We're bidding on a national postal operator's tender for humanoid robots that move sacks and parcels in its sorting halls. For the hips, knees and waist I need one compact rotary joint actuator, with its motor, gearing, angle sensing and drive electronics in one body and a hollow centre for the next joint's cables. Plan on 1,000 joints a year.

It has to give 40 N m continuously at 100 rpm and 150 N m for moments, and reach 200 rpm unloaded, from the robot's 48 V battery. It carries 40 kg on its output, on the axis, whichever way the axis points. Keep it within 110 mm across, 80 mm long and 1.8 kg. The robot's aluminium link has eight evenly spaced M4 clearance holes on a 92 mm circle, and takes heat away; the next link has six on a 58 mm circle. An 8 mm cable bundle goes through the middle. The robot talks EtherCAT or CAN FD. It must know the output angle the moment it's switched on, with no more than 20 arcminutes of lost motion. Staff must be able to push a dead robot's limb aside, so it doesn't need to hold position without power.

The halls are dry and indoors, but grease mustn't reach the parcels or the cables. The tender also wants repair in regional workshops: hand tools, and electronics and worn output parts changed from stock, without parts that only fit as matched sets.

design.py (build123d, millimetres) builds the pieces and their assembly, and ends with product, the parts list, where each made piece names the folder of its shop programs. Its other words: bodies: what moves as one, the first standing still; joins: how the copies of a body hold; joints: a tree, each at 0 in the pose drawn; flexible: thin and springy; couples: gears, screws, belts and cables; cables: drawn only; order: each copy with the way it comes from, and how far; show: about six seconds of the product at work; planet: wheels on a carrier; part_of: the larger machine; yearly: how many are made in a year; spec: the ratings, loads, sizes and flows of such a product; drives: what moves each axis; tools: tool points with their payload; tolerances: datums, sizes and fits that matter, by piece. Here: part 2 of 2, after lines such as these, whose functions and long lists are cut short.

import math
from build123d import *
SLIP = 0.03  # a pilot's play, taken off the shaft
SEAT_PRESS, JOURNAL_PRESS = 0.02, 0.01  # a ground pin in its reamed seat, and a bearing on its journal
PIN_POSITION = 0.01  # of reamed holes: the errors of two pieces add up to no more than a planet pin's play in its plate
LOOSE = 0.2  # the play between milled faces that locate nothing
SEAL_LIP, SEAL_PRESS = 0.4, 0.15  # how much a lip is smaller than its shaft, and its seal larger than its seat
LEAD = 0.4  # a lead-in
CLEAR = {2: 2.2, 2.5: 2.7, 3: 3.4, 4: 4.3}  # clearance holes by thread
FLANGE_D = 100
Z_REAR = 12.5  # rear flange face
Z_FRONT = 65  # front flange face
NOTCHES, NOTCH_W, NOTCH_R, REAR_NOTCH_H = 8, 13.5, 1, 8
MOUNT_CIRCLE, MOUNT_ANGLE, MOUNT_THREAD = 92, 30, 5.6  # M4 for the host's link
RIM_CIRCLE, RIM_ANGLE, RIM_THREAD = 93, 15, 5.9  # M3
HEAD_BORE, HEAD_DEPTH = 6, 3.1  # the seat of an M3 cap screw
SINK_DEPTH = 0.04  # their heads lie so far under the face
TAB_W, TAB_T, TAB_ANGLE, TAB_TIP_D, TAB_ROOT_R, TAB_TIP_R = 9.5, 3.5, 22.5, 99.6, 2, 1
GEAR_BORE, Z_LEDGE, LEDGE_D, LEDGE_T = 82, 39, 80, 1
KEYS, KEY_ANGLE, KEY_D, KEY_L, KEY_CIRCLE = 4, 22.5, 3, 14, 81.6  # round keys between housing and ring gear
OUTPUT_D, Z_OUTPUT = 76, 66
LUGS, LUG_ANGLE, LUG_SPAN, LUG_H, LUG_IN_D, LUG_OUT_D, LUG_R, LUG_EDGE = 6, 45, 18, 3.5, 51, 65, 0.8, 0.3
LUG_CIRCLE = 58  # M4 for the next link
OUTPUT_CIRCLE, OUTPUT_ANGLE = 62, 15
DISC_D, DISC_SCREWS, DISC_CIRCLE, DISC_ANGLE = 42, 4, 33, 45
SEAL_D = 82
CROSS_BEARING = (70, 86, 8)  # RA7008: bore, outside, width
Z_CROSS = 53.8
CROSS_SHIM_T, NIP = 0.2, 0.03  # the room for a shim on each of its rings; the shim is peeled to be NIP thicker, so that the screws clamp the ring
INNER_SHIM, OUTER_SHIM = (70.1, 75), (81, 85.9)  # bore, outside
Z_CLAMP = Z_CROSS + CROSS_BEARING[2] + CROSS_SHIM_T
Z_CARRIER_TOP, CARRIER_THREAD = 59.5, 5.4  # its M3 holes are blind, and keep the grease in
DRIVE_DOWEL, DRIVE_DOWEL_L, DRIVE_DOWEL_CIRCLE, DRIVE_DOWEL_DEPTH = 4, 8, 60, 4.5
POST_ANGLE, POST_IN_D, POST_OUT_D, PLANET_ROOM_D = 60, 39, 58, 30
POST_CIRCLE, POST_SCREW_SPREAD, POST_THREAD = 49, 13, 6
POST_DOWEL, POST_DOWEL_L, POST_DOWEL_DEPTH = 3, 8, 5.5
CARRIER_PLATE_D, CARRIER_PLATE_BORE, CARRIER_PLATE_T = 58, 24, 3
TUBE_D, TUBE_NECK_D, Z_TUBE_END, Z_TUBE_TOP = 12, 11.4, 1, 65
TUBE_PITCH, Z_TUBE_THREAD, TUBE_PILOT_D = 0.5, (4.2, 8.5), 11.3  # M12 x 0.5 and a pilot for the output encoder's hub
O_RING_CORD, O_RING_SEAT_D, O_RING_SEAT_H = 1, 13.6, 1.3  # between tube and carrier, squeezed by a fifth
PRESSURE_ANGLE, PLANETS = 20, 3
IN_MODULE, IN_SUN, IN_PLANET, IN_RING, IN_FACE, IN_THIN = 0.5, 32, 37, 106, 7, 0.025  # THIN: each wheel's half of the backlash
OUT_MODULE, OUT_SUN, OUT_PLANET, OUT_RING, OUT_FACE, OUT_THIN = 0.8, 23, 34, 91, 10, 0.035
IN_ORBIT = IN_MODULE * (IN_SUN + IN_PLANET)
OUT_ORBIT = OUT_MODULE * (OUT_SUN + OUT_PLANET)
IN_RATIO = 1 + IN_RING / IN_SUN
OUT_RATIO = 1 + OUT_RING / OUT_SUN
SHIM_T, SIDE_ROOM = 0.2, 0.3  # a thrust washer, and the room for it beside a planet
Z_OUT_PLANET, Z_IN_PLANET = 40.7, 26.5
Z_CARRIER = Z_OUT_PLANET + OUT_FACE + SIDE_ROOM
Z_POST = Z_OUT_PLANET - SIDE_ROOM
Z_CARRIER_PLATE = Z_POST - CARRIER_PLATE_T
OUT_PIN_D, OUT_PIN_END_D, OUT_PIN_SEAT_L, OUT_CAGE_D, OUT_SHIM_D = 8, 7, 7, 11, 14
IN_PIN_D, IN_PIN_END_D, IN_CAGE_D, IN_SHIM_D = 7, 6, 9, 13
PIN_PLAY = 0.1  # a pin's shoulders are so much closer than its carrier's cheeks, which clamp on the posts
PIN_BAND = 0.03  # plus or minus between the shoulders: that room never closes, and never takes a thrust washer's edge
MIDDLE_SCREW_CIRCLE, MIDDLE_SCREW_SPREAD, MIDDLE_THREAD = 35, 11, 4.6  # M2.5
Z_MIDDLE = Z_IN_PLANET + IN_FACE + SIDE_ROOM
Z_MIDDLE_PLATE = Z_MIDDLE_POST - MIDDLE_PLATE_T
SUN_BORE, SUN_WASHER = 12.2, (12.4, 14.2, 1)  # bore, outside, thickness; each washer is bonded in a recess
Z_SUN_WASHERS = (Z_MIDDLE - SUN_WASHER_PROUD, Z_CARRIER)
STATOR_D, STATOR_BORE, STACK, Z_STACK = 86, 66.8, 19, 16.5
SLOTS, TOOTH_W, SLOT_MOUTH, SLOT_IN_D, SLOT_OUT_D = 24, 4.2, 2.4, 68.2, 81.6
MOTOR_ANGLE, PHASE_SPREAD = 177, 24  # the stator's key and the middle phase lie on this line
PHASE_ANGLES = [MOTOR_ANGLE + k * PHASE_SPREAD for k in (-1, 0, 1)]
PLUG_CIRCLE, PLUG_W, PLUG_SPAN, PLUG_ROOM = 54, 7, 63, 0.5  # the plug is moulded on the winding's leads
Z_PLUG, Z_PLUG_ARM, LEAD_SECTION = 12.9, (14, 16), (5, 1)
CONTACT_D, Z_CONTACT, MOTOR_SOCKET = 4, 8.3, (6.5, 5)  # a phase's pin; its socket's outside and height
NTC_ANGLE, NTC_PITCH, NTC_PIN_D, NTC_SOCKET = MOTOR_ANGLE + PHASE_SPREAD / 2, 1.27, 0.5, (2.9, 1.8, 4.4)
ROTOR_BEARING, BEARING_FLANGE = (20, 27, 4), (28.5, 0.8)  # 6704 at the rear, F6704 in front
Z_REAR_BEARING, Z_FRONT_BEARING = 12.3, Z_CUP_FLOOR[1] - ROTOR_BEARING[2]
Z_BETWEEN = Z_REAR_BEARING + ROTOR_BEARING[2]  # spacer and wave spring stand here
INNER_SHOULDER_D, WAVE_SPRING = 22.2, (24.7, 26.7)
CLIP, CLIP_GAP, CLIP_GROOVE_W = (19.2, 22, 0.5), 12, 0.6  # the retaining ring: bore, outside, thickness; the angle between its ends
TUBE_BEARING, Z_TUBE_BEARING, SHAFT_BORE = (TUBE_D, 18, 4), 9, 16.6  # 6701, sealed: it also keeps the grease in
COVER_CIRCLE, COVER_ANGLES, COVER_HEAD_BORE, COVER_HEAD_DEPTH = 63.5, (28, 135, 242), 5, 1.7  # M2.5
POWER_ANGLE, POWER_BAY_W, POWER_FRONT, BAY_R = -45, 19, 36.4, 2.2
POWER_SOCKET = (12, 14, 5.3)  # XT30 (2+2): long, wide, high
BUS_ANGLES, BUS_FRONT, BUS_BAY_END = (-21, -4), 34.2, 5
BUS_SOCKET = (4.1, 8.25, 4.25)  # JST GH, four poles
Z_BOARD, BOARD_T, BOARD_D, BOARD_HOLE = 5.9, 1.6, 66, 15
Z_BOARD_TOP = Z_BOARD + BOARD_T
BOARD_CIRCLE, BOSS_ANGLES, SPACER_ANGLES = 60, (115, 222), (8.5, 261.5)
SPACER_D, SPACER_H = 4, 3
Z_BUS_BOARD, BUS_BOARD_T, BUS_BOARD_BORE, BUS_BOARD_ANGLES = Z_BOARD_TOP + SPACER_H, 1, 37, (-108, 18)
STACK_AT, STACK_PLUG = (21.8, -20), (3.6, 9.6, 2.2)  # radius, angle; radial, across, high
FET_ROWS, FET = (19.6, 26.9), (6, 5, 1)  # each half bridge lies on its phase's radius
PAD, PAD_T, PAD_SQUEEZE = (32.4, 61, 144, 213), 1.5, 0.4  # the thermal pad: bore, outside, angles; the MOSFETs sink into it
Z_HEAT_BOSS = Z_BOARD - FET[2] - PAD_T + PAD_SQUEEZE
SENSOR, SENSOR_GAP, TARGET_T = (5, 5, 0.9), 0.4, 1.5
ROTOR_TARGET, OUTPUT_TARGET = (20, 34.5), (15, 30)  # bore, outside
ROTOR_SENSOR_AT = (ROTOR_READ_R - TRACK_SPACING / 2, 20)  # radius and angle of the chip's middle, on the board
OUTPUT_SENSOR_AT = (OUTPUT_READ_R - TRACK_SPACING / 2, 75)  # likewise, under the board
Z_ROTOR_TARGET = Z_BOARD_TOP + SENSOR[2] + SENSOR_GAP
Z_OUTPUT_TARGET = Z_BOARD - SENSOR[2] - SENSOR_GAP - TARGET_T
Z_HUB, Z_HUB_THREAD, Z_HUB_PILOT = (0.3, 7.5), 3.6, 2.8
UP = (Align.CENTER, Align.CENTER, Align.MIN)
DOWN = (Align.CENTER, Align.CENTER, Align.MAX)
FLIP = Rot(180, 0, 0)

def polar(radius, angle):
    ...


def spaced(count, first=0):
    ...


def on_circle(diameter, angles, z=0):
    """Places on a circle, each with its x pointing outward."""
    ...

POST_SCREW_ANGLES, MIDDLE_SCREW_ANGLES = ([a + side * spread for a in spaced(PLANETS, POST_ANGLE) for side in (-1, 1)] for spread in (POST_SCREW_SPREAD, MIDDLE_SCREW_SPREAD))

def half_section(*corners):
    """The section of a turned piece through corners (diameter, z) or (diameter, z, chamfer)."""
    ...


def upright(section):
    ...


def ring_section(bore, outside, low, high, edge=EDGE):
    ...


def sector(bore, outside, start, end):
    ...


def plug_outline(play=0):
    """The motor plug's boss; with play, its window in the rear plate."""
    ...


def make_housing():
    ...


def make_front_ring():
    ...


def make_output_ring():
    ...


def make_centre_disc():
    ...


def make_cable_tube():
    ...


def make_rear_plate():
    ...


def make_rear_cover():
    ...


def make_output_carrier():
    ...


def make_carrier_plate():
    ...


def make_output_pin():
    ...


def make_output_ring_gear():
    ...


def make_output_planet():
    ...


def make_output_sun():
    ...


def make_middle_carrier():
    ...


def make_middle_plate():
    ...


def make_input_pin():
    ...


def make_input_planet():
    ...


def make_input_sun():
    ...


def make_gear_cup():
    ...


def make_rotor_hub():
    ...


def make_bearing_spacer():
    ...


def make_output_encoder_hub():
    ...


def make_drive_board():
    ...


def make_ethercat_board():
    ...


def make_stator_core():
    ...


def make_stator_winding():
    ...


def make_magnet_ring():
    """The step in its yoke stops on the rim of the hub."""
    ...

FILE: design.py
def make_bearing_ring(size, outer, rollers=False, flange=None):
    """One ring of a bearing; the path of its balls or crossed rollers is drawn with the outer one."""
    bore, outside, width = size
    pitch, depth = (bore + outside) / 2, (outside - bore) / 2
    gap, path = (depth / 4, depth / 3) if rollers else (depth / 3, depth / 4)
    with BuildSketch() as section:
        add(ring_section(pitch + gap, outside, 0, width, 0.3 if rollers else 0.15) if outer else ring_section(bore, pitch - gap, 0, width, 0.3 if rollers else 0.15))
        with Locations((pitch / 2, width / 2)):
            radius, mode = (path, Mode.ADD) if outer else (path + 0.02, Mode.SUBTRACT)
            RegularPolygon(radius, 4, mode=mode) if rollers else Circle(radius, mode=mode)
        if flange:
            add(ring_section(outside - 1, flange[0], width - flange[1], width, 0.1))
    with BuildPart() as ring:
        revolve(upright(section.sketch), Axis.Z)
    return ring.part


def make_plain_ring(bore, outside, height):
    with BuildPart() as ring:
        Cylinder(outside / 2, height, align=UP)
        Hole(bore / 2)
    return ring.part


def make_lip_seal(bore, outside, width):
    """At its free size. Closed on top; its lip points down."""
    wall, lip, rim = (outside - bore) / 3, bore - SEAL_LIP, outside + SEAL_PRESS
    with BuildPart() as seal:
        revolve(upright(half_section(
            (outside - wall, 0), (rim, 0, 0.3), (rim, width), (bore + 0.3, width), (bore + 0.3, 1.5), (lip, 1.1), (lip, 0.8), (bore + wall * 0.7, 0.5),
            (bore + wall, width - 1), (outside - wall, width - 1))), Axis.Z)
    return seal.part


def make_o_ring():
    with BuildPart() as ring:
        Torus((TUBE_D + O_RING_CORD) / 2, O_RING_CORD / 2)
    return ring.part


def make_retaining_ring():
    bore, outside, thickness = CLIP
    with BuildPart() as ring:
        extrude(sector(bore, outside, CLIP_GAP / 2, 360 - CLIP_GAP / 2), thickness)
    return ring.part


def make_thermal_pad():
    with BuildPart() as pad:
        extrude(sector(*PAD), PAD_T)
    return pad.part


def make_dowel(diameter, length):
    with BuildPart() as dowel:
        Cylinder(diameter / 2, length, align=UP)
        chamfer(dowel.edges().filter_by(GeomType.CIRCLE), 0.3)
    return dowel.part


def make_screw(size, length, head, key, socket):
    """head: the corners of the head's section from the shank up; socket: the z of the hexagon's floor."""
    with BuildPart() as screw:
        revolve(upright(half_section((0, -length), (size, -length, size / 10), *head, (0, head[-1][1]))), Axis.Z)
        with BuildSketch(Plane.XY.offset(socket)):
            RegularPolygon(key / 2, 6, major_radius=False)
        extrude(amount=size, mode=Mode.SUBTRACT)
    return screw.part


def make_cap_screw(size, length):
    across, key = {2: (3.8, 1.5), 3: (5.5, 2.5)}[size]  # ISO 4762
    return make_screw(size, length, [(size, 0), (across, 0), (across, size, size / 10)], key, 0.45 * size)


def make_countersunk_screw(size, length):
    across, key, socket = {2.5: (5.6, 1.5, 1.1), 3: (6.72, 2, 1.3)}[size]  # ISO 10642
    return make_screw(size, length, [(size, (size - across) / 2), (across, 0)], key, -socket)


def make_button_screw(length):
    return make_screw(2.5, length, [(2.5, 0), (4.7, 0), (4.7, 0.2), (4.3, 0.6), (3.3, 1.1), (1.9, 1.4)], 1.5, 0.5)  # ISO 7380 M2.5


def make_block(size):
    with BuildPart() as block:
        Box(*size, align=UP)
    return block.part


def make_power_socket():
    """Hangs under z = 0, with its mouth at x = 0."""
    length, width, height = POWER_SOCKET
    mouth = Plane.YZ.shift_origin((0, 0, -height / 2))
    with BuildPart() as socket:
        Box(length, width, height, align=(Align.MAX, Align.CENTER, Align.MAX))
        fillet(socket.edges().filter_by(Axis.X), 0.4)
        with BuildSketch(mouth):
            with Locations((-1.8, 0)):
                RectangleRounded(9.2, height - 1.2, 1.2)
            with Locations((4.9, 0)):
                Rectangle(2.8, height - 1.2)
            with Locations((-4.3, 0), (0.7, 0)):
                Circle(1, mode=Mode.SUBTRACT)  # supply pins
            with Locations((4.9, -1), (4.9, 1)):
                Circle(0.35, mode=Mode.SUBTRACT)  # CAN pins
        extrude(amount=-6, mode=Mode.SUBTRACT)
    return socket.part


def make_bus_socket():
    """Hangs under z = 0, with its mouth at x = 0."""
    length, width, height = BUS_SOCKET
    with BuildPart() as socket:
        Box(length, width, height, align=(Align.MAX, Align.CENTER, Align.MAX))
        with BuildSketch(Plane.YZ.shift_origin((0, 0, -height / 2))):
            Rectangle(width - 1.8, height - 1.4)
            with GridLocations(1.25, 0, 4, 1):
                Rectangle(0.3, 0.6, mode=Mode.SUBTRACT)
        extrude(amount=-3, mode=Mode.SUBTRACT)
    return socket.part


def make_shroud(size, plug, floor, radius):
    with BuildPart() as socket:
        Box(*size, align=UP)
        with BuildSketch(Plane.XY.offset(floor)):
            RectangleRounded(plug[0] + 0.06, plug[1] + 0.06, radius)
        extrude(amount=size[2], mode=Mode.SUBTRACT)
    return socket.part


def make_stack_header():
    with BuildPart() as header:
        with BuildSketch():
            RectangleRounded(*STACK_PLUG[:2], 0.3)
        extrude(amount=STACK_PLUG[2])
    return header.part


def make_motor_plug():
    """Its arm reaches in from the winding under the rotor; its boss and pins stand down through the rear plate."""
    (low, high), (width, thickness) = Z_PLUG_ARM, LEAD_SECTION
    with BuildPart() as plug:
        extrude(Plane.XY.offset(low) * sector(PLUG_CIRCLE - PLUG_W, SLOT_IN_D, MOTOR_ANGLE - PLUG_SPAN / 2, MOTOR_ANGLE + PLUG_SPAN / 2), high - low)
        extrude(Plane.XY.offset(Z_PLUG) * plug_outline(), low - Z_PLUG)
        with Locations(*on_circle(PLUG_CIRCLE, PHASE_ANGLES, Z_CONTACT)):
            Cylinder(CONTACT_D / 2, Z_PLUG - Z_CONTACT, align=UP)
        chamfer(plug.edges().group_by(Axis.Z)[0], 2 * LEAD)
        with Locations(*on_circle(PLUG_CIRCLE, [NTC_ANGLE], Z_PLUG)):
            with GridLocations(NTC_PITCH, 0, 2, 1):
                Cylinder(NTC_PIN_D / 2, Z_PLUG - Z_CONTACT - 1, align=DOWN)
        for angles, across in ((PHASE_ANGLES, width), ([NTC_ANGLE], width / 2)):  # the leads' ways
            with Locations(*on_circle(PLUG_CIRCLE, angles, (low + high) / 2)):
                Box(PLUG_W + 1, across + LOOSE, thickness + LOOSE, align=(Align.MIN, Align.CENTER, Align.CENTER), mode=Mode.SUBTRACT)
    return plug.part


def make_motor_socket():
    with BuildPart() as socket:
        revolve(upright(ring_section(CONTACT_D, MOTOR_SOCKET[0], 0, MOTOR_SOCKET[1], 0.3)), Axis.Z)
    return socket.part


def make_thermistor_socket():
    with BuildPart() as socket:
        Box(*NTC_SOCKET, align=UP)
        with GridLocations(NTC_PITCH, 0, 2, 1):
            Hole(NTC_PIN_D / 2)
    return socket.part


# ================================================================ assembly
Z_HEADS = Z_OUTPUT - HEAD_DEPTH
FET_PLACES = [place for row in FET_ROWS for place in on_circle(2 * row, PHASE_ANGLES, Z_BOARD - FET[2])]


def level(z):
    return Pos(0, 0, z)


def planet_places(orbit, sun, planet, z):
    """Each planet turned into mesh with a sun that has a tooth on +x."""
    return [Location((*polar(orbit / 2, a), z), a * (1 + sun / planet) + (planet + 1) % 2 * 180 / planet) for a in spaced(PLANETS)]


def shim_places(orbit, z, face):
    return on_circle(orbit, spaced(PLANETS), z - SIDE_ROOM) + on_circle(orbit, spaced(PLANETS), z + face + SIDE_ROOM - SHIM_T)


if __name__ == "__main__":
    output_planet, input_planet, output_pin, input_pin = make_output_planet(), make_input_planet(), make_output_pin(), make_input_pin()
    key, drive_dowel, post_dowel = make_dowel(KEY_D, KEY_L), make_dowel(DRIVE_DOWEL, DRIVE_DOWEL_L), make_dowel(POST_DOWEL, POST_DOWEL_L)
    output_cage, input_cage = make_plain_ring(OUT_PIN_D + SLIP, OUT_CAGE_D, OUT_FACE), make_plain_ring(IN_PIN_D + SLIP, IN_CAGE_D, IN_FACE)
    output_shim, input_shim = make_plain_ring(OUT_PIN_D + 0.1, OUT_SHIM_D, SHIM_T), make_plain_ring(IN_PIN_D + 0.1, IN_SHIM_D, SHIM_T)
    sun_washer, spacer = make_plain_ring(*SUN_WASHER), make_plain_ring(CLEAR[2], SPACER_D, SPACER_H)
    cap_screw, countersunk_screw, middle_screw, cover_screw = make_cap_screw(3, 8), make_countersunk_screw(3, 8), make_countersunk_screw(2.5, 6), make_button_screw(10)
    board_screw, stack_screw = make_cap_screw(2, 6), make_cap_screw(2, 8)
    bus_socket, motor_socket, mosfet = make_bus_socket(), make_motor_socket(), make_block(FET)
    stack_place = Location((*polar(*STACK_AT), 0), STACK_AT[1])

    assembly = Compound(children=[
        Location() * make_housing(),  # Housing-1
        Location() * make_front_ring(),  # Front ring-1
        Location() * make_rear_plate(),  # Rear plate-1
        Location() * make_rear_cover(),  # Rear cover-1
        Location() * make_output_ring(),  # Output ring-1
        Location() * make_centre_disc(),  # Centre disc-1
        Location() * make_cable_tube(),  # Cable tube-1
        level(Z_CLAMP) * make_lip_seal(OUTPUT_D, SEAL_D, Z_FRONT - Z_CLAMP),  # Output seal-1
        level(Z_CROSS) * make_bearing_ring(CROSS_BEARING, False, rollers=True),  # Output bearing inner-1
        level(Z_CROSS) * make_bearing_ring(CROSS_BEARING, True, rollers=True),  # Output bearing outer-1
        level(Z_CLAMP - CROSS_SHIM_T - NIP) * make_plain_ring(*INNER_SHIM, CROSS_SHIM_T + NIP),  # Inner bearing shim-1
        level(Z_CLAMP - CROSS_SHIM_T - NIP) * make_plain_ring(*OUTER_SHIM, CROSS_SHIM_T + NIP),  # Outer bearing shim-1
        level(Z_CARRIER_TOP - O_RING_SEAT_H / 2) * make_o_ring(),  # Tube O-ring-1
        Location() * make_output_carrier(),  # Output carrier-1
        Location() * make_carrier_plate(),  # Carrier plate-1
        Location() * make_output_ring_gear(),  # Output ring gear-1
        Location() * make_output_sun(),  # Output sun-1
        *[place * output_planet for place in planet_places(OUT_ORBIT, OUT_SUN, OUT_PLANET, Z_OUT_PLANET)],  # Output planet
        *[place * output_pin for place in on_circle(OUT_ORBIT, spaced(PLANETS), Z_CARRIER)],  # Output pin
        *[place * output_cage for place in on_circle(OUT_ORBIT, spaced(PLANETS), Z_OUT_PLANET)],  # Output needle bearing
        *[place * output_shim for place in shim_places(OUT_ORBIT, Z_OUT_PLANET, OUT_FACE)],  # Output thrust washer
        *[place * key for place in on_circle(KEY_CIRCLE, spaced(KEYS, KEY_ANGLE), Z_LEDGE)],  # Ring key
        *[place * drive_dowel for place in on_circle(DRIVE_DOWEL_CIRCLE, spaced(PLANETS, POST_ANGLE), Z_CARRIER_TOP - DRIVE_DOWEL_L / 2)],  # Drive dowel
        *[place * post_dowel for place in on_circle(POST_CIRCLE, spaced(PLANETS, POST_ANGLE), Z_CARRIER_PLATE)],  # Post dowel
        Location() * make_middle_carrier(),  # Middle carrier-1
        Location() * make_middle_plate(),  # Middle plate-1
        Location() * make_gear_cup(),  # Gear cup-1
        Location() * make_input_sun(),  # Input sun-1
        *[place * input_planet for place in planet_places(IN_ORBIT, IN_SUN, IN_PLANET, Z_IN_PLANET)],  # Input planet
        *[place * input_pin for place in on_circle(IN_ORBIT, spaced(PLANETS), Z_MIDDLE)],  # Input pin
        *[place * input_cage for place in on_circle(IN_ORBIT, spaced(PLANETS), Z_IN_PLANET)],  # Input needle bearing
        *[place * input_shim for place in shim_places(IN_ORBIT, Z_IN_PLANET, IN_FACE)],  # Input thrust washer
        *[level(z) * sun_washer for z in Z_SUN_WASHERS],  # Sun thrust washer
        level(Z_STACK) * make_stator_core(),  # Stator core-1
        level(Z_STACK) * make_stator_winding(),  # Stator winding-1
        level(Z_STACK) * make_magnet_ring(),  # Rotor magnet ring-1
        Location() * make_rotor_hub(),  # Rotor hub-1
        level(Z_REAR_BEARING) * make_bearing_ring(ROTOR_BEARING, False),  # Rotor bearing inner-1
        level(Z_REAR_BEARING) * make_bearing_ring(ROTOR_BEARING, True),  # Rotor bearing outer-1
        level(Z_FRONT_BEARING) * make_bearing_ring(ROTOR_BEARING, False),  # Flanged bearing inner-1
        level(Z_FRONT_BEARING) * make_bearing_ring(ROTOR_BEARING, True, flange=BEARING_FLANGE),  # Flanged bearing outer-1
        Location() * make_bearing_spacer(),  # Bearing spacer-1
        level(Z_BETWEEN) * make_plain_ring(*WAVE_SPRING, Z_FRONT_BEARING - Z_BETWEEN),  # Wave spring-1
        level(Z_FRONT_BEARING + ROTOR_BEARING[2]) * make_retaining_ring(),  # Retaining ring-1
        level(Z_TUBE_BEARING) * make_bearing_ring(TUBE_BEARING, False),  # Tube bearing inner-1
        level(Z_TUBE_BEARING) * make_bearing_ring(TUBE_BEARING, True),  # Tube bearing outer-1
        Location() * make_output_encoder_hub(),  # Output encoder hub-1
        level(Z_ROTOR_TARGET) * make_plain_ring(*ROTOR_TARGET, TARGET_T),  # Rotor encoder ring-1
        level(Z_OUTPUT_TARGET) * make_plain_ring(*OUTPUT_TARGET, TARGET_T),  # Output encoder ring-1
        level(Z_BOARD) * make_drive_board(),  # Drive board-1
        level(Z_BUS_BOARD) * make_ethercat_board(),  # EtherCAT board-1
        Location((*polar(*ROTOR_SENSOR_AT), Z_BOARD_TOP), ROTOR_SENSOR_AT[1]) * make_block(SENSOR),  # Rotor encoder sensor-1
        Location((*polar(*OUTPUT_SENSOR_AT), Z_BOARD), OUTPUT_SENSOR_AT[1]) * FLIP * make_block(SENSOR),  # Output encoder sensor-1
        *[place * mosfet for place in FET_PLACES],  # MOSFET
        level(Z_HEAT_BOSS) * make_thermal_pad(),  # Thermal pad-1
        on_circle(2 * POWER_FRONT, [POWER_ANGLE], Z_BOARD)[0] * make_power_socket(),  # Power socket-1
        *[place * bus_socket for place in on_circle(2 * BUS_FRONT, BUS_ANGLES, Z_BOARD)],  # EtherCAT socket
        level(Z_BOARD_TOP) * stack_place * make_stack_header(),  # Stack header-1
        level(Z_BUS_BOARD) * stack_place * FLIP * make_shroud((STACK_PLUG[0] + 1, STACK_PLUG[1] + 1, STACK_PLUG[2]), STACK_PLUG, SPACER_H - STACK_PLUG[2], 0.3),  # Stack socket-1
        *[place * motor_socket for place in on_circle(PLUG_CIRCLE, PHASE_ANGLES, Z_BOARD_TOP)],  # Motor socket
        on_circle(PLUG_CIRCLE, [NTC_ANGLE], Z_BOARD_TOP)[0] * make_thermistor_socket(),  # Thermistor socket-1
        Location() * make_motor_plug(),  # Motor plug-1
        *[place * spacer for place in on_circle(BOARD_CIRCLE, SPACER_ANGLES, Z_BOARD_TOP)],  # Board spacer
        *[place * cap_screw for place in on_circle(RIM_CIRCLE, spaced(NOTCHES, RIM_ANGLE), Z_FRONT - HEAD_DEPTH)],  # Rim screw
        *[place * cap_screw for place in on_circle(OUTPUT_CIRCLE, spaced(LUGS, OUTPUT_ANGLE), Z_HEADS)],  # Output screw
        *[place * cap_screw for place in on_circle(DISC_CIRCLE, spaced(DISC_SCREWS, DISC_ANGLE), Z_HEADS)],  # Disc screw
        *[place * FLIP * countersunk_screw for place in on_circle(POST_CIRCLE, POST_SCREW_ANGLES, Z_CARRIER_PLATE + SINK_DEPTH)],  # Carrier screw
        *[place * FLIP * middle_screw for place in on_circle(MIDDLE_SCREW_CIRCLE, MIDDLE_SCREW_ANGLES, Z_MIDDLE_PLATE + SINK_DEPTH)],  # Middle screw
        *[place * FLIP * countersunk_screw for place in on_circle(MOUNT_CIRCLE, spaced(NOTCHES, TAB_ANGLE), Z_REAR + SINK_DEPTH)],  # Tab screw
        *[place * FLIP * cover_screw for place in on_circle(COVER_CIRCLE, COVER_ANGLES, COVER_HEAD_DEPTH)],  # Cover screw
        *[place * FLIP * board_screw for place in on_circle(BOARD_CIRCLE, BOSS_ANGLES, Z_BOARD)],  # Board screw
        *[place * FLIP * stack_screw for place in on_circle(BOARD_CIRCLE, SPACER_ANGLES, Z_BOARD)],  # Stack screw
    ])


# ================================================================ product
def copies(piece, count, first=1):
    return [f"{piece}-{k}" for k in range(first, first + count)]


def from_front(*names, travel=75):
    return {"put": list(names), "from": [0, 0, 1], "travel": travel}


def from_rear(*names, travel=75):
    return {"put": list(names), "from": [0, 0, -1], "travel": travel}


def made(folder, material, finish):
    return {"folder": folder, "material": material, "finish": finish}


def bought(name, material, finish, grams):
    return {"bought": name, "material": material, "finish": finish, "grams": grams}


def hinge(name, on, moves, at):
    return {"name": name, "type": "hinge", "on": on, "moves": moves, "at": at, "axis": [0, 0, 1]}


def tube_thread(male, low, high):
    return {"threads": [{"male": male, "d": TUBE_D, "pitch": TUBE_PITCH, "from": [0, 0, low], "to": [0, 0, high]}]}


def reamed(circle, first, z):
    """Three holes for dowels or planet pins, made in one set-up."""
    return [{"at": [*polar(circle / 2, a), z], "size": "H7", "position": PIN_POSITION} for a in spaced(PLANETS, first)]


def pin_shoulders(journal, end, face):
    """The shoulder toward the plate is measured from the one that stops on the carrier."""
    land = (journal + end) / 4
    return {"datums": [[land, 0, 0], [journal / 2, 0, -face / 2]], "features": [{"at": [land, 0, PIN_PLAY - face - 2 * SIDE_ROOM], "place": PIN_BAND}]}


def motor_lead(angle, thickness, finish):
    """Straight in from the winding's links to the head of its pin."""
    return {"d": thickness, "finish": finish, "through": [["housing", [*polar(d / 2, angle), sum(Z_PLUG_ARM) / 2], [*polar(-1, angle), 0]] for d in (SLOT_IN_D, PLUG_CIRCLE + 1)]}


AL_6061, AL_7075 = "aluminium 6061-T6", "aluminium 7075-T6"
CASE_STEEL, ALLOY_STEEL, BEARING_STEEL = "case-hardening steel 16MnCr5", "alloy steel 42CrMo4", "bearing steel 100Cr6"
BRIGHT, DARK = "aluminium", "#8c8d8f anodised aluminium"
MOTOR = "frameless motor kit 86 x 58 x 19, 24 slots, 22 poles, 48 V, 2.1 N m rated, 8 N m peak, potted, with NTC thermistor and plug for 90 A peak"
CROSS, TUBE_BALLS = "crossed roller bearing RA7008 70x86x8", "ball bearing 6701-2RS C3 12x18x4"
REAR_BALLS, FRONT_BALLS = "ball bearing 6704-2RS C3 20x27x4", "flanged ball bearing F6704-2RS C3 20x27x4"
EACH_PLANET = range(1, PLANETS + 1)
UNDER_BOARD = ["Power socket-1", "Output encoder sensor-1", *copies("EtherCAT socket", 2), *copies("MOSFET", 6)]
ON_BOARD = ["Stack header-1", "Rotor encoder sensor-1", "Thermistor socket-1", *copies("Motor socket", 3)]

product = {
    "name": "Hollow planetary joint actuator",
    "yearly": 1000,
    "part_of": "humanoid robot",
    "pieces": {
        "Housing": made("housing", AL_6061, BRIGHT),
        "Front ring": made("front_ring", AL_6061, BRIGHT),
        "Rear plate": made("rear_plate", AL_6061, BRIGHT),
        "Rear cover": made("rear_cover", AL_6061, BRIGHT),
        "Output ring": made("output_ring", AL_7075, DARK),
        "Centre disc": made("centre_disc", AL_7075, DARK),
        "Cable tube": made("cable_tube", AL_6061, "#19191a anodised aluminium") | tube_thread(True, *Z_TUBE_THREAD),
        "Output carrier": made("output_carrier", AL_7075, BRIGHT),
        "Carrier plate": made("carrier_plate", AL_7075, BRIGHT),
        "Output ring gear": made("output_ring_gear", ALLOY_STEEL, "steel"),
        "Output sun": made("output_sun", CASE_STEEL, "steel"),
        "Output planet": made("output_planet", CASE_STEEL, "steel"),
        "Output pin": made("output_pin", BEARING_STEEL, "steel"),
        "Middle carrier": made("middle_carrier", ALLOY_STEEL, "steel"),
        "Middle plate": made("middle_plate", AL_7075, BRIGHT),
        "Gear cup": made("gear_cup", ALLOY_STEEL, "steel"),
        "Input sun": made("input_sun", CASE_STEEL, "steel"),
        "Input planet": made("input_planet", CASE_STEEL, "steel"),
        "Input pin": made("input_pin", BEARING_STEEL, "steel"),
        "Rotor hub": made("rotor_hub", ALLOY_STEEL, "steel"),
        "Bearing spacer": made("bearing_spacer", ALLOY_STEEL, "steel"),
        "Output encoder hub": made("output_encoder_hub", AL_6061, BRIGHT) | tube_thread(False, Z_HUB_THREAD, Z_HUB[1]),
        "Drive board": made("drive_board", "FR4", "green plastic"),
        "EtherCAT board": made("ethercat_board", "FR4", "green plastic"),
        "Stator core": bought(MOTOR, "electrical steel M270-35A", "dark grey steel", 196),
        "Stator winding": bought(MOTOR, "copper", "copper", 138),  # its coils are drawn solid, and without their potting
        "Rotor magnet ring": bought(MOTOR, "steel", "nickel", 105),
        "Motor plug": bought(MOTOR, "PPS-GF40", "black plastic", 4),  # its brass pins are drawn with it
        # Each bearing is two rings; its balls or rollers, cage and seals are drawn as a rib of the outer one
        "Output bearing inner": bought(CROSS, BEARING_STEEL, "steel", 42),
        "Output bearing outer": bought(CROSS, BEARING_STEEL, "steel", 58),
        "Rotor bearing inner": bought(REAR_BALLS, BEARING_STEEL, "steel", 2.2),
        "Rotor bearing outer": bought(REAR_BALLS, BEARING_STEEL, "steel", 3.7),
        "Flanged bearing inner": bought(FRONT_BALLS, BEARING_STEEL, "steel", 2.2),
        "Flanged bearing outer": bought(FRONT_BALLS, BEARING_STEEL, "steel", 4.1),
        "Tube bearing inner": bought(TUBE_BALLS, BEARING_STEEL, "steel", 1.2),
        "Tube bearing outer": bought(TUBE_BALLS, BEARING_STEEL, "steel", 1.9),
        "Inner bearing shim": bought("laminated shim ring 70.1x75x0.5, peeled to size", "stainless steel 304", "steel", 1),
        "Outer bearing shim": bought("laminated shim ring 81x85.9x0.5, peeled to size", "stainless steel 304", "steel", 1.2),
        "Output needle bearing": bought("needle roller bearing K8x11x10", BEARING_STEEL, "brass", 2),  # a cage of needles, drawn as a ring that turns with its planet
        "Input needle bearing": bought("needle roller bearing K7x9x7", BEARING_STEEL, "brass", 0.6),  # likewise
        "Output thrust washer": bought("hardened shim washer DIN 988 8x14x0.2", "spring steel", "steel", 0.16),
        "Input thrust washer": bought("hardened shim washer DIN 988 7x13x0.2", "spring steel", "steel", 0.15),
        "Sun thrust washer": bought("bronze thrust washer 12.4x14.2x1, cut to size", "phosphor bronze", "bronze", 0.3),
        "Wave spring": bought("crest-to-crest wave spring 24.7x26.7, 5.3 free, 25 N at 3.3", "spring steel", "blackened steel", 0.5),  # drawn as the room it fills
        "Retaining ring": bought("single-turn retaining ring for a 20 shaft, light series, 19.2x22x0.5", "spring steel", "blackened steel", 0.35) | {"flexible": True},
        "Output seal": bought("rotary shaft lip seal 76x82x3 NBR, turned to size", "rubber NBR", "#2b2b2c rubber", 3.6),
        "Tube O-ring": bought("O-ring 12x1 NBR 70", "rubber NBR", "black rubber", 0.04),
        "Rotor encoder ring": bought("nonius encoder magnet disc 20x34.5x1.5, 32 and 31 pole pairs of 1.5 mm poles, tracks 3.6 mm apart, on a steel back", "steel", "dark grey steel", 5.5),
        "Output encoder ring": bought("nonius encoder magnet disc 15x30x1.5, 32 and 31 pole pairs of 1.28 mm poles, tracks 3.6 mm apart, on a steel back", "steel", "dark grey steel", 4.7),
        "Rotor encoder sensor": bought("absolute off-axis magnetic encoder chip iC-MU150, DFN 5x5, two Hall lines 3.6 mm apart", "epoxy", "black plastic", 0.07),
        "Output encoder sensor": bought("absolute off-axis magnetic encoder chip iC-MU, DFN 5x5, two Hall lines 3.6 mm apart", "epoxy", "black plastic", 0.07),
        "MOSFET": bought("MOSFET BSC035N10NS5 100 V 100 A, 5x6", "epoxy", "black plastic", 0.1),

        "Thermal pad": bought("soft thermal pad 1.5 thick, 6 W/mK, cut to shape", "silicone", "#7f9fc8 rubber", 1.9),
        "Power socket": bought("XT30 (2+2) right-angle board connector, 15 A, 30 A peak", "PA6", "black plastic", 2),
        "EtherCAT socket": bought("JST GH SM04B connector, 4 poles", "PA6", "white plastic", 0.2),
        "Stack header": bought("board-to-board connector, header, 30 poles, 3 mm", "PA6", "black plastic", 0.1),
        "Stack socket": bought("board-to-board connector, socket, 30 poles, 3 mm", "PA6", "black plastic", 0.1),
        "Motor socket": bought("4 mm power contact socket for boards, with louvre spring, 45 A, 100 A peak", "brass C360", "brass", 0.9),  # its spring isn't drawn
        "Thermistor socket": bought("board socket, 2 poles, 1.27 mm pitch", "PA6", "black plastic", 0.05),
        "Board spacer": bought("spacer 2.2x4x3", "brass C360", "brass", 0.2),
        "Ring key": {"bought": f"ISO2338 {KEY_D}x{KEY_L}"},
        "Drive dowel": {"bought": f"ISO2338 {DRIVE_DOWEL}x{DRIVE_DOWEL_L}"},
        "Post dowel": {"bought": f"ISO2338 {POST_DOWEL}x{POST_DOWEL_L}"},
        "Rim screw": {"bought": "ISO4762 M3x8", "finish": "blackened steel"},
        "Output screw": {"bought": "ISO4762 M3x8", "finish": "#77787a steel"},
        "Disc screw": {"bought": "ISO4762 M3x8", "finish": "#77787a steel"},
        "Carrier screw": {"bought": "ISO10642 M3x8", "finish": "blackened steel"},
        "Middle screw": {"bought": "ISO10642 M2.5x6", "finish": "blackened steel"},
        "Tab screw": {"bought": "ISO10642 M3x8", "finish": "blackened steel"},
        "Cover screw": {"bought": "ISO7380 M2.5x10", "finish": "blackened steel"},
        "Board screw": {"bought": "ISO4762 M2x6"},
        "Stack screw": {"bought": "ISO4762 M2x8"},
    },
    "bodies": {  # the planets' thrust washers float; each is listed with a neighbour
        "housing": ["Housing-1"],
        "output": [
            "Output ring-1", "Centre disc-1", "Cable tube-1", "Output carrier-1", "Carrier plate-1", "Output bearing inner-1", "Tube bearing inner-1", "Output encoder hub-1", "Output encoder ring-1",
            "Inner bearing shim-1", "Tube O-ring-1", "Sun thrust washer-2",
            *copies("Output pin", 3), *copies("Output thrust washer", 6), *copies("Drive dowel", 3), *copies("Post dowel", 3), *copies("Output screw", 6), *copies("Disc screw", 4), *copies("Carrier screw", 6)],
        **{f"output planet {k}": [f"Output planet-{k}", f"Output needle bearing-{k}"] for k in EACH_PLANET},
        "middle carrier": ["Middle carrier-1", "Middle plate-1", "Output sun-1", "Sun thrust washer-1", *copies("Input pin", 3), *copies("Input thrust washer", 6), *copies("Middle screw", 6)],
        **{f"input planet {k}": [f"Input planet-{k}", f"Input needle bearing-{k}"] for k in EACH_PLANET},
        "rotor": [
            "Rotor hub-1", "Rotor magnet ring-1", "Input sun-1", "Rotor encoder ring-1", "Rotor bearing inner-1", "Flanged bearing inner-1", "Bearing spacer-1", "Retaining ring-1", "Tube bearing outer-1"],
    },
    "joins": [
        ["Stator core-1", "Housing-1", "press"],  # the housing is warmed and shrunk on
        ["Rotor magnet ring-1", "Rotor hub-1", "glue"],
        ["Gear cup-1", "Housing-1", "glue"],
        *[[key, part, "glue"] for key in copies("Ring key", KEYS) for part in ("Housing-1", "Gear cup-1")],  # the ring gear slides over them, and is shut in between cup and output bearing
        ["Input sun-1", "Rotor hub-1", "glue"],  # retaining compound; the spline's teeth carry the torque
        ["Output sun-1", "Middle carrier-1", "press"],
        ["Sun thrust washer-1", "Output sun-1", "glue"],
        ["Sun thrust washer-2", "Output carrier-1", "glue"],
        ["Cable tube-1", "Centre disc-1", "glue"],
        ["Output seal-1", "Front ring-1", "press"],
        ["Flanged bearing outer-1", "Gear cup-1", "glue"],  # retaining compound for 150 C, cured before the rotor goes in: it holds the rotor where the flange doesn't
        *[[ring, "Rotor hub-1", "press"] for ring in ("Rotor bearing inner-1", "Flanged bearing inner-1", "Tube bearing outer-1")],
        ["Tube bearing inner-1", "Cable tube-1", "press"],  # lightly: the tube can be pushed out again
        ["Retaining ring-1", "Rotor hub-1", "snap"],
        *[[pin, "Middle carrier-1", "press"] for pin in copies("Input pin", 3)],
        *[[pin, "Output carrier-1", "press"] for pin in copies("Output pin", 3) + copies("Drive dowel", 3) + copies("Post dowel", 3)],
        ["Rotor encoder ring-1", "Rotor hub-1", "glue"],
        ["Output encoder ring-1", "Output encoder hub-1", "glue"],
        ["Thermal pad-1", "Rear cover-1", "glue"],
        *[[part, "Drive board-1", "solder"] for part in UNDER_BOARD + ON_BOARD],
        ["Stack socket-1", "EtherCAT board-1", "solder"],
    ],
    "tolerances": {
        "Output carrier": {
            "datums": [[DISC_D / 4, 0, Z_CARRIER_TOP], [CROSS_BEARING[0] / 2, 0, Z_CROSS + 1]],
            "features": reamed(DRIVE_DOWEL_CIRCLE, POST_ANGLE, Z_CARRIER_TOP - 1) + reamed(POST_CIRCLE, POST_ANGLE, Z_POST + 1) + reamed(OUT_ORBIT, 0, Z_CARRIER + 1)},
        "Carrier plate": {
            "datums": [[CARRIER_PLATE_BORE / 2 + 1, 0, Z_POST], [OUT_ORBIT / 2, 0, Z_POST - 1], [*polar(POST_CIRCLE / 2, 180), Z_POST - 1]],
            "features": reamed(POST_CIRCLE, POST_ANGLE, Z_POST - 1) + reamed(OUT_ORBIT, 0, Z_POST - 1)},
        "Output ring": {
            "datums": [[DISC_D / 2 + 1, 0, Z_CARRIER_TOP], [(CROSS_BEARING[0] - SLIP) / 2, 0, Z_CARRIER_TOP + 1]],
            "features": reamed(DRIVE_DOWEL_CIRCLE, POST_ANGLE, Z_CARRIER_TOP + 1)},
        "Rotor hub": {"features": [{"at": [(ROTOR_BEARING[0] + JOURNAL_PRESS) / 2, 0, Z_BETWEEN], "size": "h6"}]},  # the journal: its thin bearings must keep their clearance
        "Output pin": pin_shoulders(OUT_PIN_D, OUT_PIN_END_D, OUT_FACE),
        "Input pin": pin_shoulders(IN_PIN_D, IN_PIN_END_D, IN_FACE),
    },
    "joints": [
        hinge("output", "housing", "output", [0, 0, Z_CROSS + CROSS_BEARING[2] / 2]),
        *[hinge(f"output planet {k}", "output", f"output planet {k}", [*polar(OUT_ORBIT / 2, a), Z_OUT_PLANET + OUT_FACE / 2]) for k, a in zip(EACH_PLANET, spaced(PLANETS))],
        hinge("middle carrier", "housing", "middle carrier", [0, 0, Z_OUT_PLANET]),  # it has no bearing: it floats in its planets, between the suns' washers
        *[hinge(f"input planet {k}", "middle carrier", f"input planet {k}", [*polar(IN_ORBIT / 2, a), Z_IN_PLANET + IN_FACE / 2]) for k, a in zip(EACH_PLANET, spaced(PLANETS))],
        hinge("rotor", "housing", "rotor", [0, 0, (Z_BETWEEN + Z_FRONT_BEARING) / 2]),
    ],
    "couples": [
        *[{"follows": f"output planet {k}", "drive": "output", "ratio": -OUT_RING / OUT_PLANET, "between": [f"Output planet-{k}", "Output ring gear-1"], "planet": True} for k in EACH_PLANET],
        {"follows": "middle carrier", "drive": "output", "ratio": OUT_RATIO, "between": ["Output sun-1", "Output planet-1"], "planet": True},
        *[{"follows": f"input planet {k}", "drive": "middle carrier", "ratio": -IN_RING / IN_PLANET, "between": [f"Input planet-{k}", "Gear cup-1"], "planet": True} for k in EACH_PLANET],
        {"follows": "rotor", "drive": "middle carrier", "ratio": IN_RATIO, "between": ["Input sun-1", "Input planet-1"], "planet": True},
    ],
    # 2.1 and 8 N m at the rotor, through 21.4 : 1 at 90%; 200 rpm unloaded. The rated torque, 25 W in the winding, holds with the flange bolted to a metal link
    "drives": [{"joint": "output", "by": ["Stator core-1", "Rotor magnet ring-1"], "rated": 40, "peak": 150, "speed": 1200, "brake": False}],
    "tools": [{"on": "Output ring-1", "at": [0, 0, Z_OUTPUT + LUG_H], "payload_kg": 40}],  # on the axis; an estimate
    # Supply: 48 V from the host's battery through the XT30, 11 A rated and 30 A peak, behind the board's fuse; the host's stop button cuts it.
    # The drive board makes 12 V (0.3 A) from it for the gate driver, 5 V (0.15 A) for the encoders, and 3.3 V (0.5 A) for controller, CAN FD and the EtherCAT board.
    # Motor: 0.093 N m an ampere, so 23 A a phase rated and 88 A peak, through the six-MOSFET bridge, three 4 mm contacts and flat leads of 1 x 5.
    # Its thermistor reaches the controller's ADC by the two thin leads. Both encoders are chips on the drive board, read by SPI.
    # Braking charges the host's battery. With the supply cut, the controller's comparator turns on the three low sides at 60 V, so that the winding takes the energy;
    # the suppressor only catches spikes, below the 100 V that all on the bus bears.
    # There is no brake and no fan; the host's own cables pass through the cable tube.
    "cables": [
        *[motor_lead(angle, LEAD_SECTION[1], "copper") for angle in PHASE_ANGLES],
        *[motor_lead(NTC_ANGLE + side, 0.8, "white rubber") for side in (-1, 1)],
    ],
    "order": [
        {"put": ["Housing-1"]},
        from_rear("Stator core-1", "Stator winding-1", "Motor plug-1"),
        from_rear("Rear plate-1"),
        from_rear(*copies("Tab screw", NOTCHES)),
        {"group": "cup", "steps": [{"put": ["Gear cup-1"]}, from_front("Flanged bearing outer-1", "Flanged bearing inner-1")]},
        {"group": "rotor", "steps": [
            {"put": ["Rotor hub-1"]}, from_front("Input sun-1"), from_front("Rotor bearing inner-1", "Rotor bearing outer-1"), from_front("Bearing spacer-1"), from_front("Wave spring-1"),
            from_front("Rotor magnet ring-1"), from_front("@cup"), from_front("Retaining ring-1"), from_rear("Rotor encoder ring-1")]},
        from_front("@rotor"),  # a mandrel through its bore guides it past the stator
        from_front(*copies("Ring key", KEYS)),  # a master ring holds them until their compound has cured
        from_front("Output ring gear-1"),
        {"group": "output sun", "steps": [{"put": ["Output sun-1"]}, from_rear("Sun thrust washer-1")]},
        {"group": "input stage", "steps": [
            {"put": ["Middle carrier-1"]}, from_front("@output sun"), from_rear(*copies("Input pin", 3)), from_rear(*copies("Input thrust washer", 3, 4)), from_rear(*copies("Input needle bearing", 3)),
            from_rear(*copies("Input planet", 3)), from_rear(*copies("Input thrust washer", 3)), from_rear("Middle plate-1"), from_rear(*copies("Middle screw", 6))]},
        from_front("@input stage"),
        {"group": "output stage", "steps": [
            {"put": ["Output carrier-1"]}, from_front(*copies("Drive dowel", 3)), from_rear("Sun thrust washer-2"), from_rear(*copies("Output pin", 3), *copies("Post dowel", 3)),
            from_rear(*copies("Output thrust washer", 3, 4)), from_rear(*copies("Output needle bearing", 3)), from_rear(*copies("Output planet", 3)), from_rear(*copies("Output thrust washer", 3)),
            from_rear("Carrier plate-1"), from_rear(*copies("Carrier screw", 6)), from_front("Output bearing inner-1", "Output bearing outer-1"), from_front("Inner bearing shim-1"),
            from_front("Output ring-1"), from_front(*copies("Output screw", LUGS))]},
        from_front("@output stage"),  # both stages go in packed with gear grease, which isn't drawn
        from_front("Outer bearing shim-1"),
        from_front("Front ring-1"),
        from_front(*copies("Rim screw", NOTCHES)),
        from_front("Output seal-1"),
        {"group": "tube", "steps": [{"put": ["Cable tube-1"]}, from_front("Tube O-ring-1"), from_front("Centre disc-1")]},
        from_front("@tube"),
        from_front(*copies("Disc screw", DISC_SCREWS)),
        from_rear("Tube bearing outer-1", "Tube bearing inner-1"),
        {"group": "bus board", "steps": [{"put": ["EtherCAT board-1"]}, from_rear("Stack socket-1")]},
        {"group": "boards", "steps": [{"put": ["Drive board-1"]}, from_rear(*UNDER_BOARD), from_front(*ON_BOARD), from_front(*copies("Board spacer", 2)), from_front("@bus board")]},
        from_rear("@boards"),
        from_rear(*copies("Board screw", 2), *copies("Stack screw", 2)),
        {"group": "output encoder", "steps": [{"put": ["Output encoder hub-1"]}, from_front("Output encoder ring-1")]},
        from_rear("@output encoder"),
        {"group": "cover", "steps": [{"put": ["Rear cover-1"]}, from_front("Thermal pad-1")]},
        from_rear("@cover"),
        from_rear(*copies("Cover screw", 3)),
    ],
    "show": [
        {"move": {"output": 120}, "seconds": 1.5},
        {"move": {"output": -60}, "seconds": 1.5},
        {"move": {"output": 360}, "seconds": 3, "steady": True},
    ],
    "spec": {"size": [FLANGE_D, FLANGE_D, Z_OUTPUT + LUG_H], "grams": 1400, "volts": 48, "watts": 530,
             "mates": [["Housing-1", f"PCD {MOUNT_CIRCLE}"], ["Output ring-1", f"PCD {LUG_CIRCLE}"]], "loads": [{"joint": "output", "newton_metres": 150}]},
}
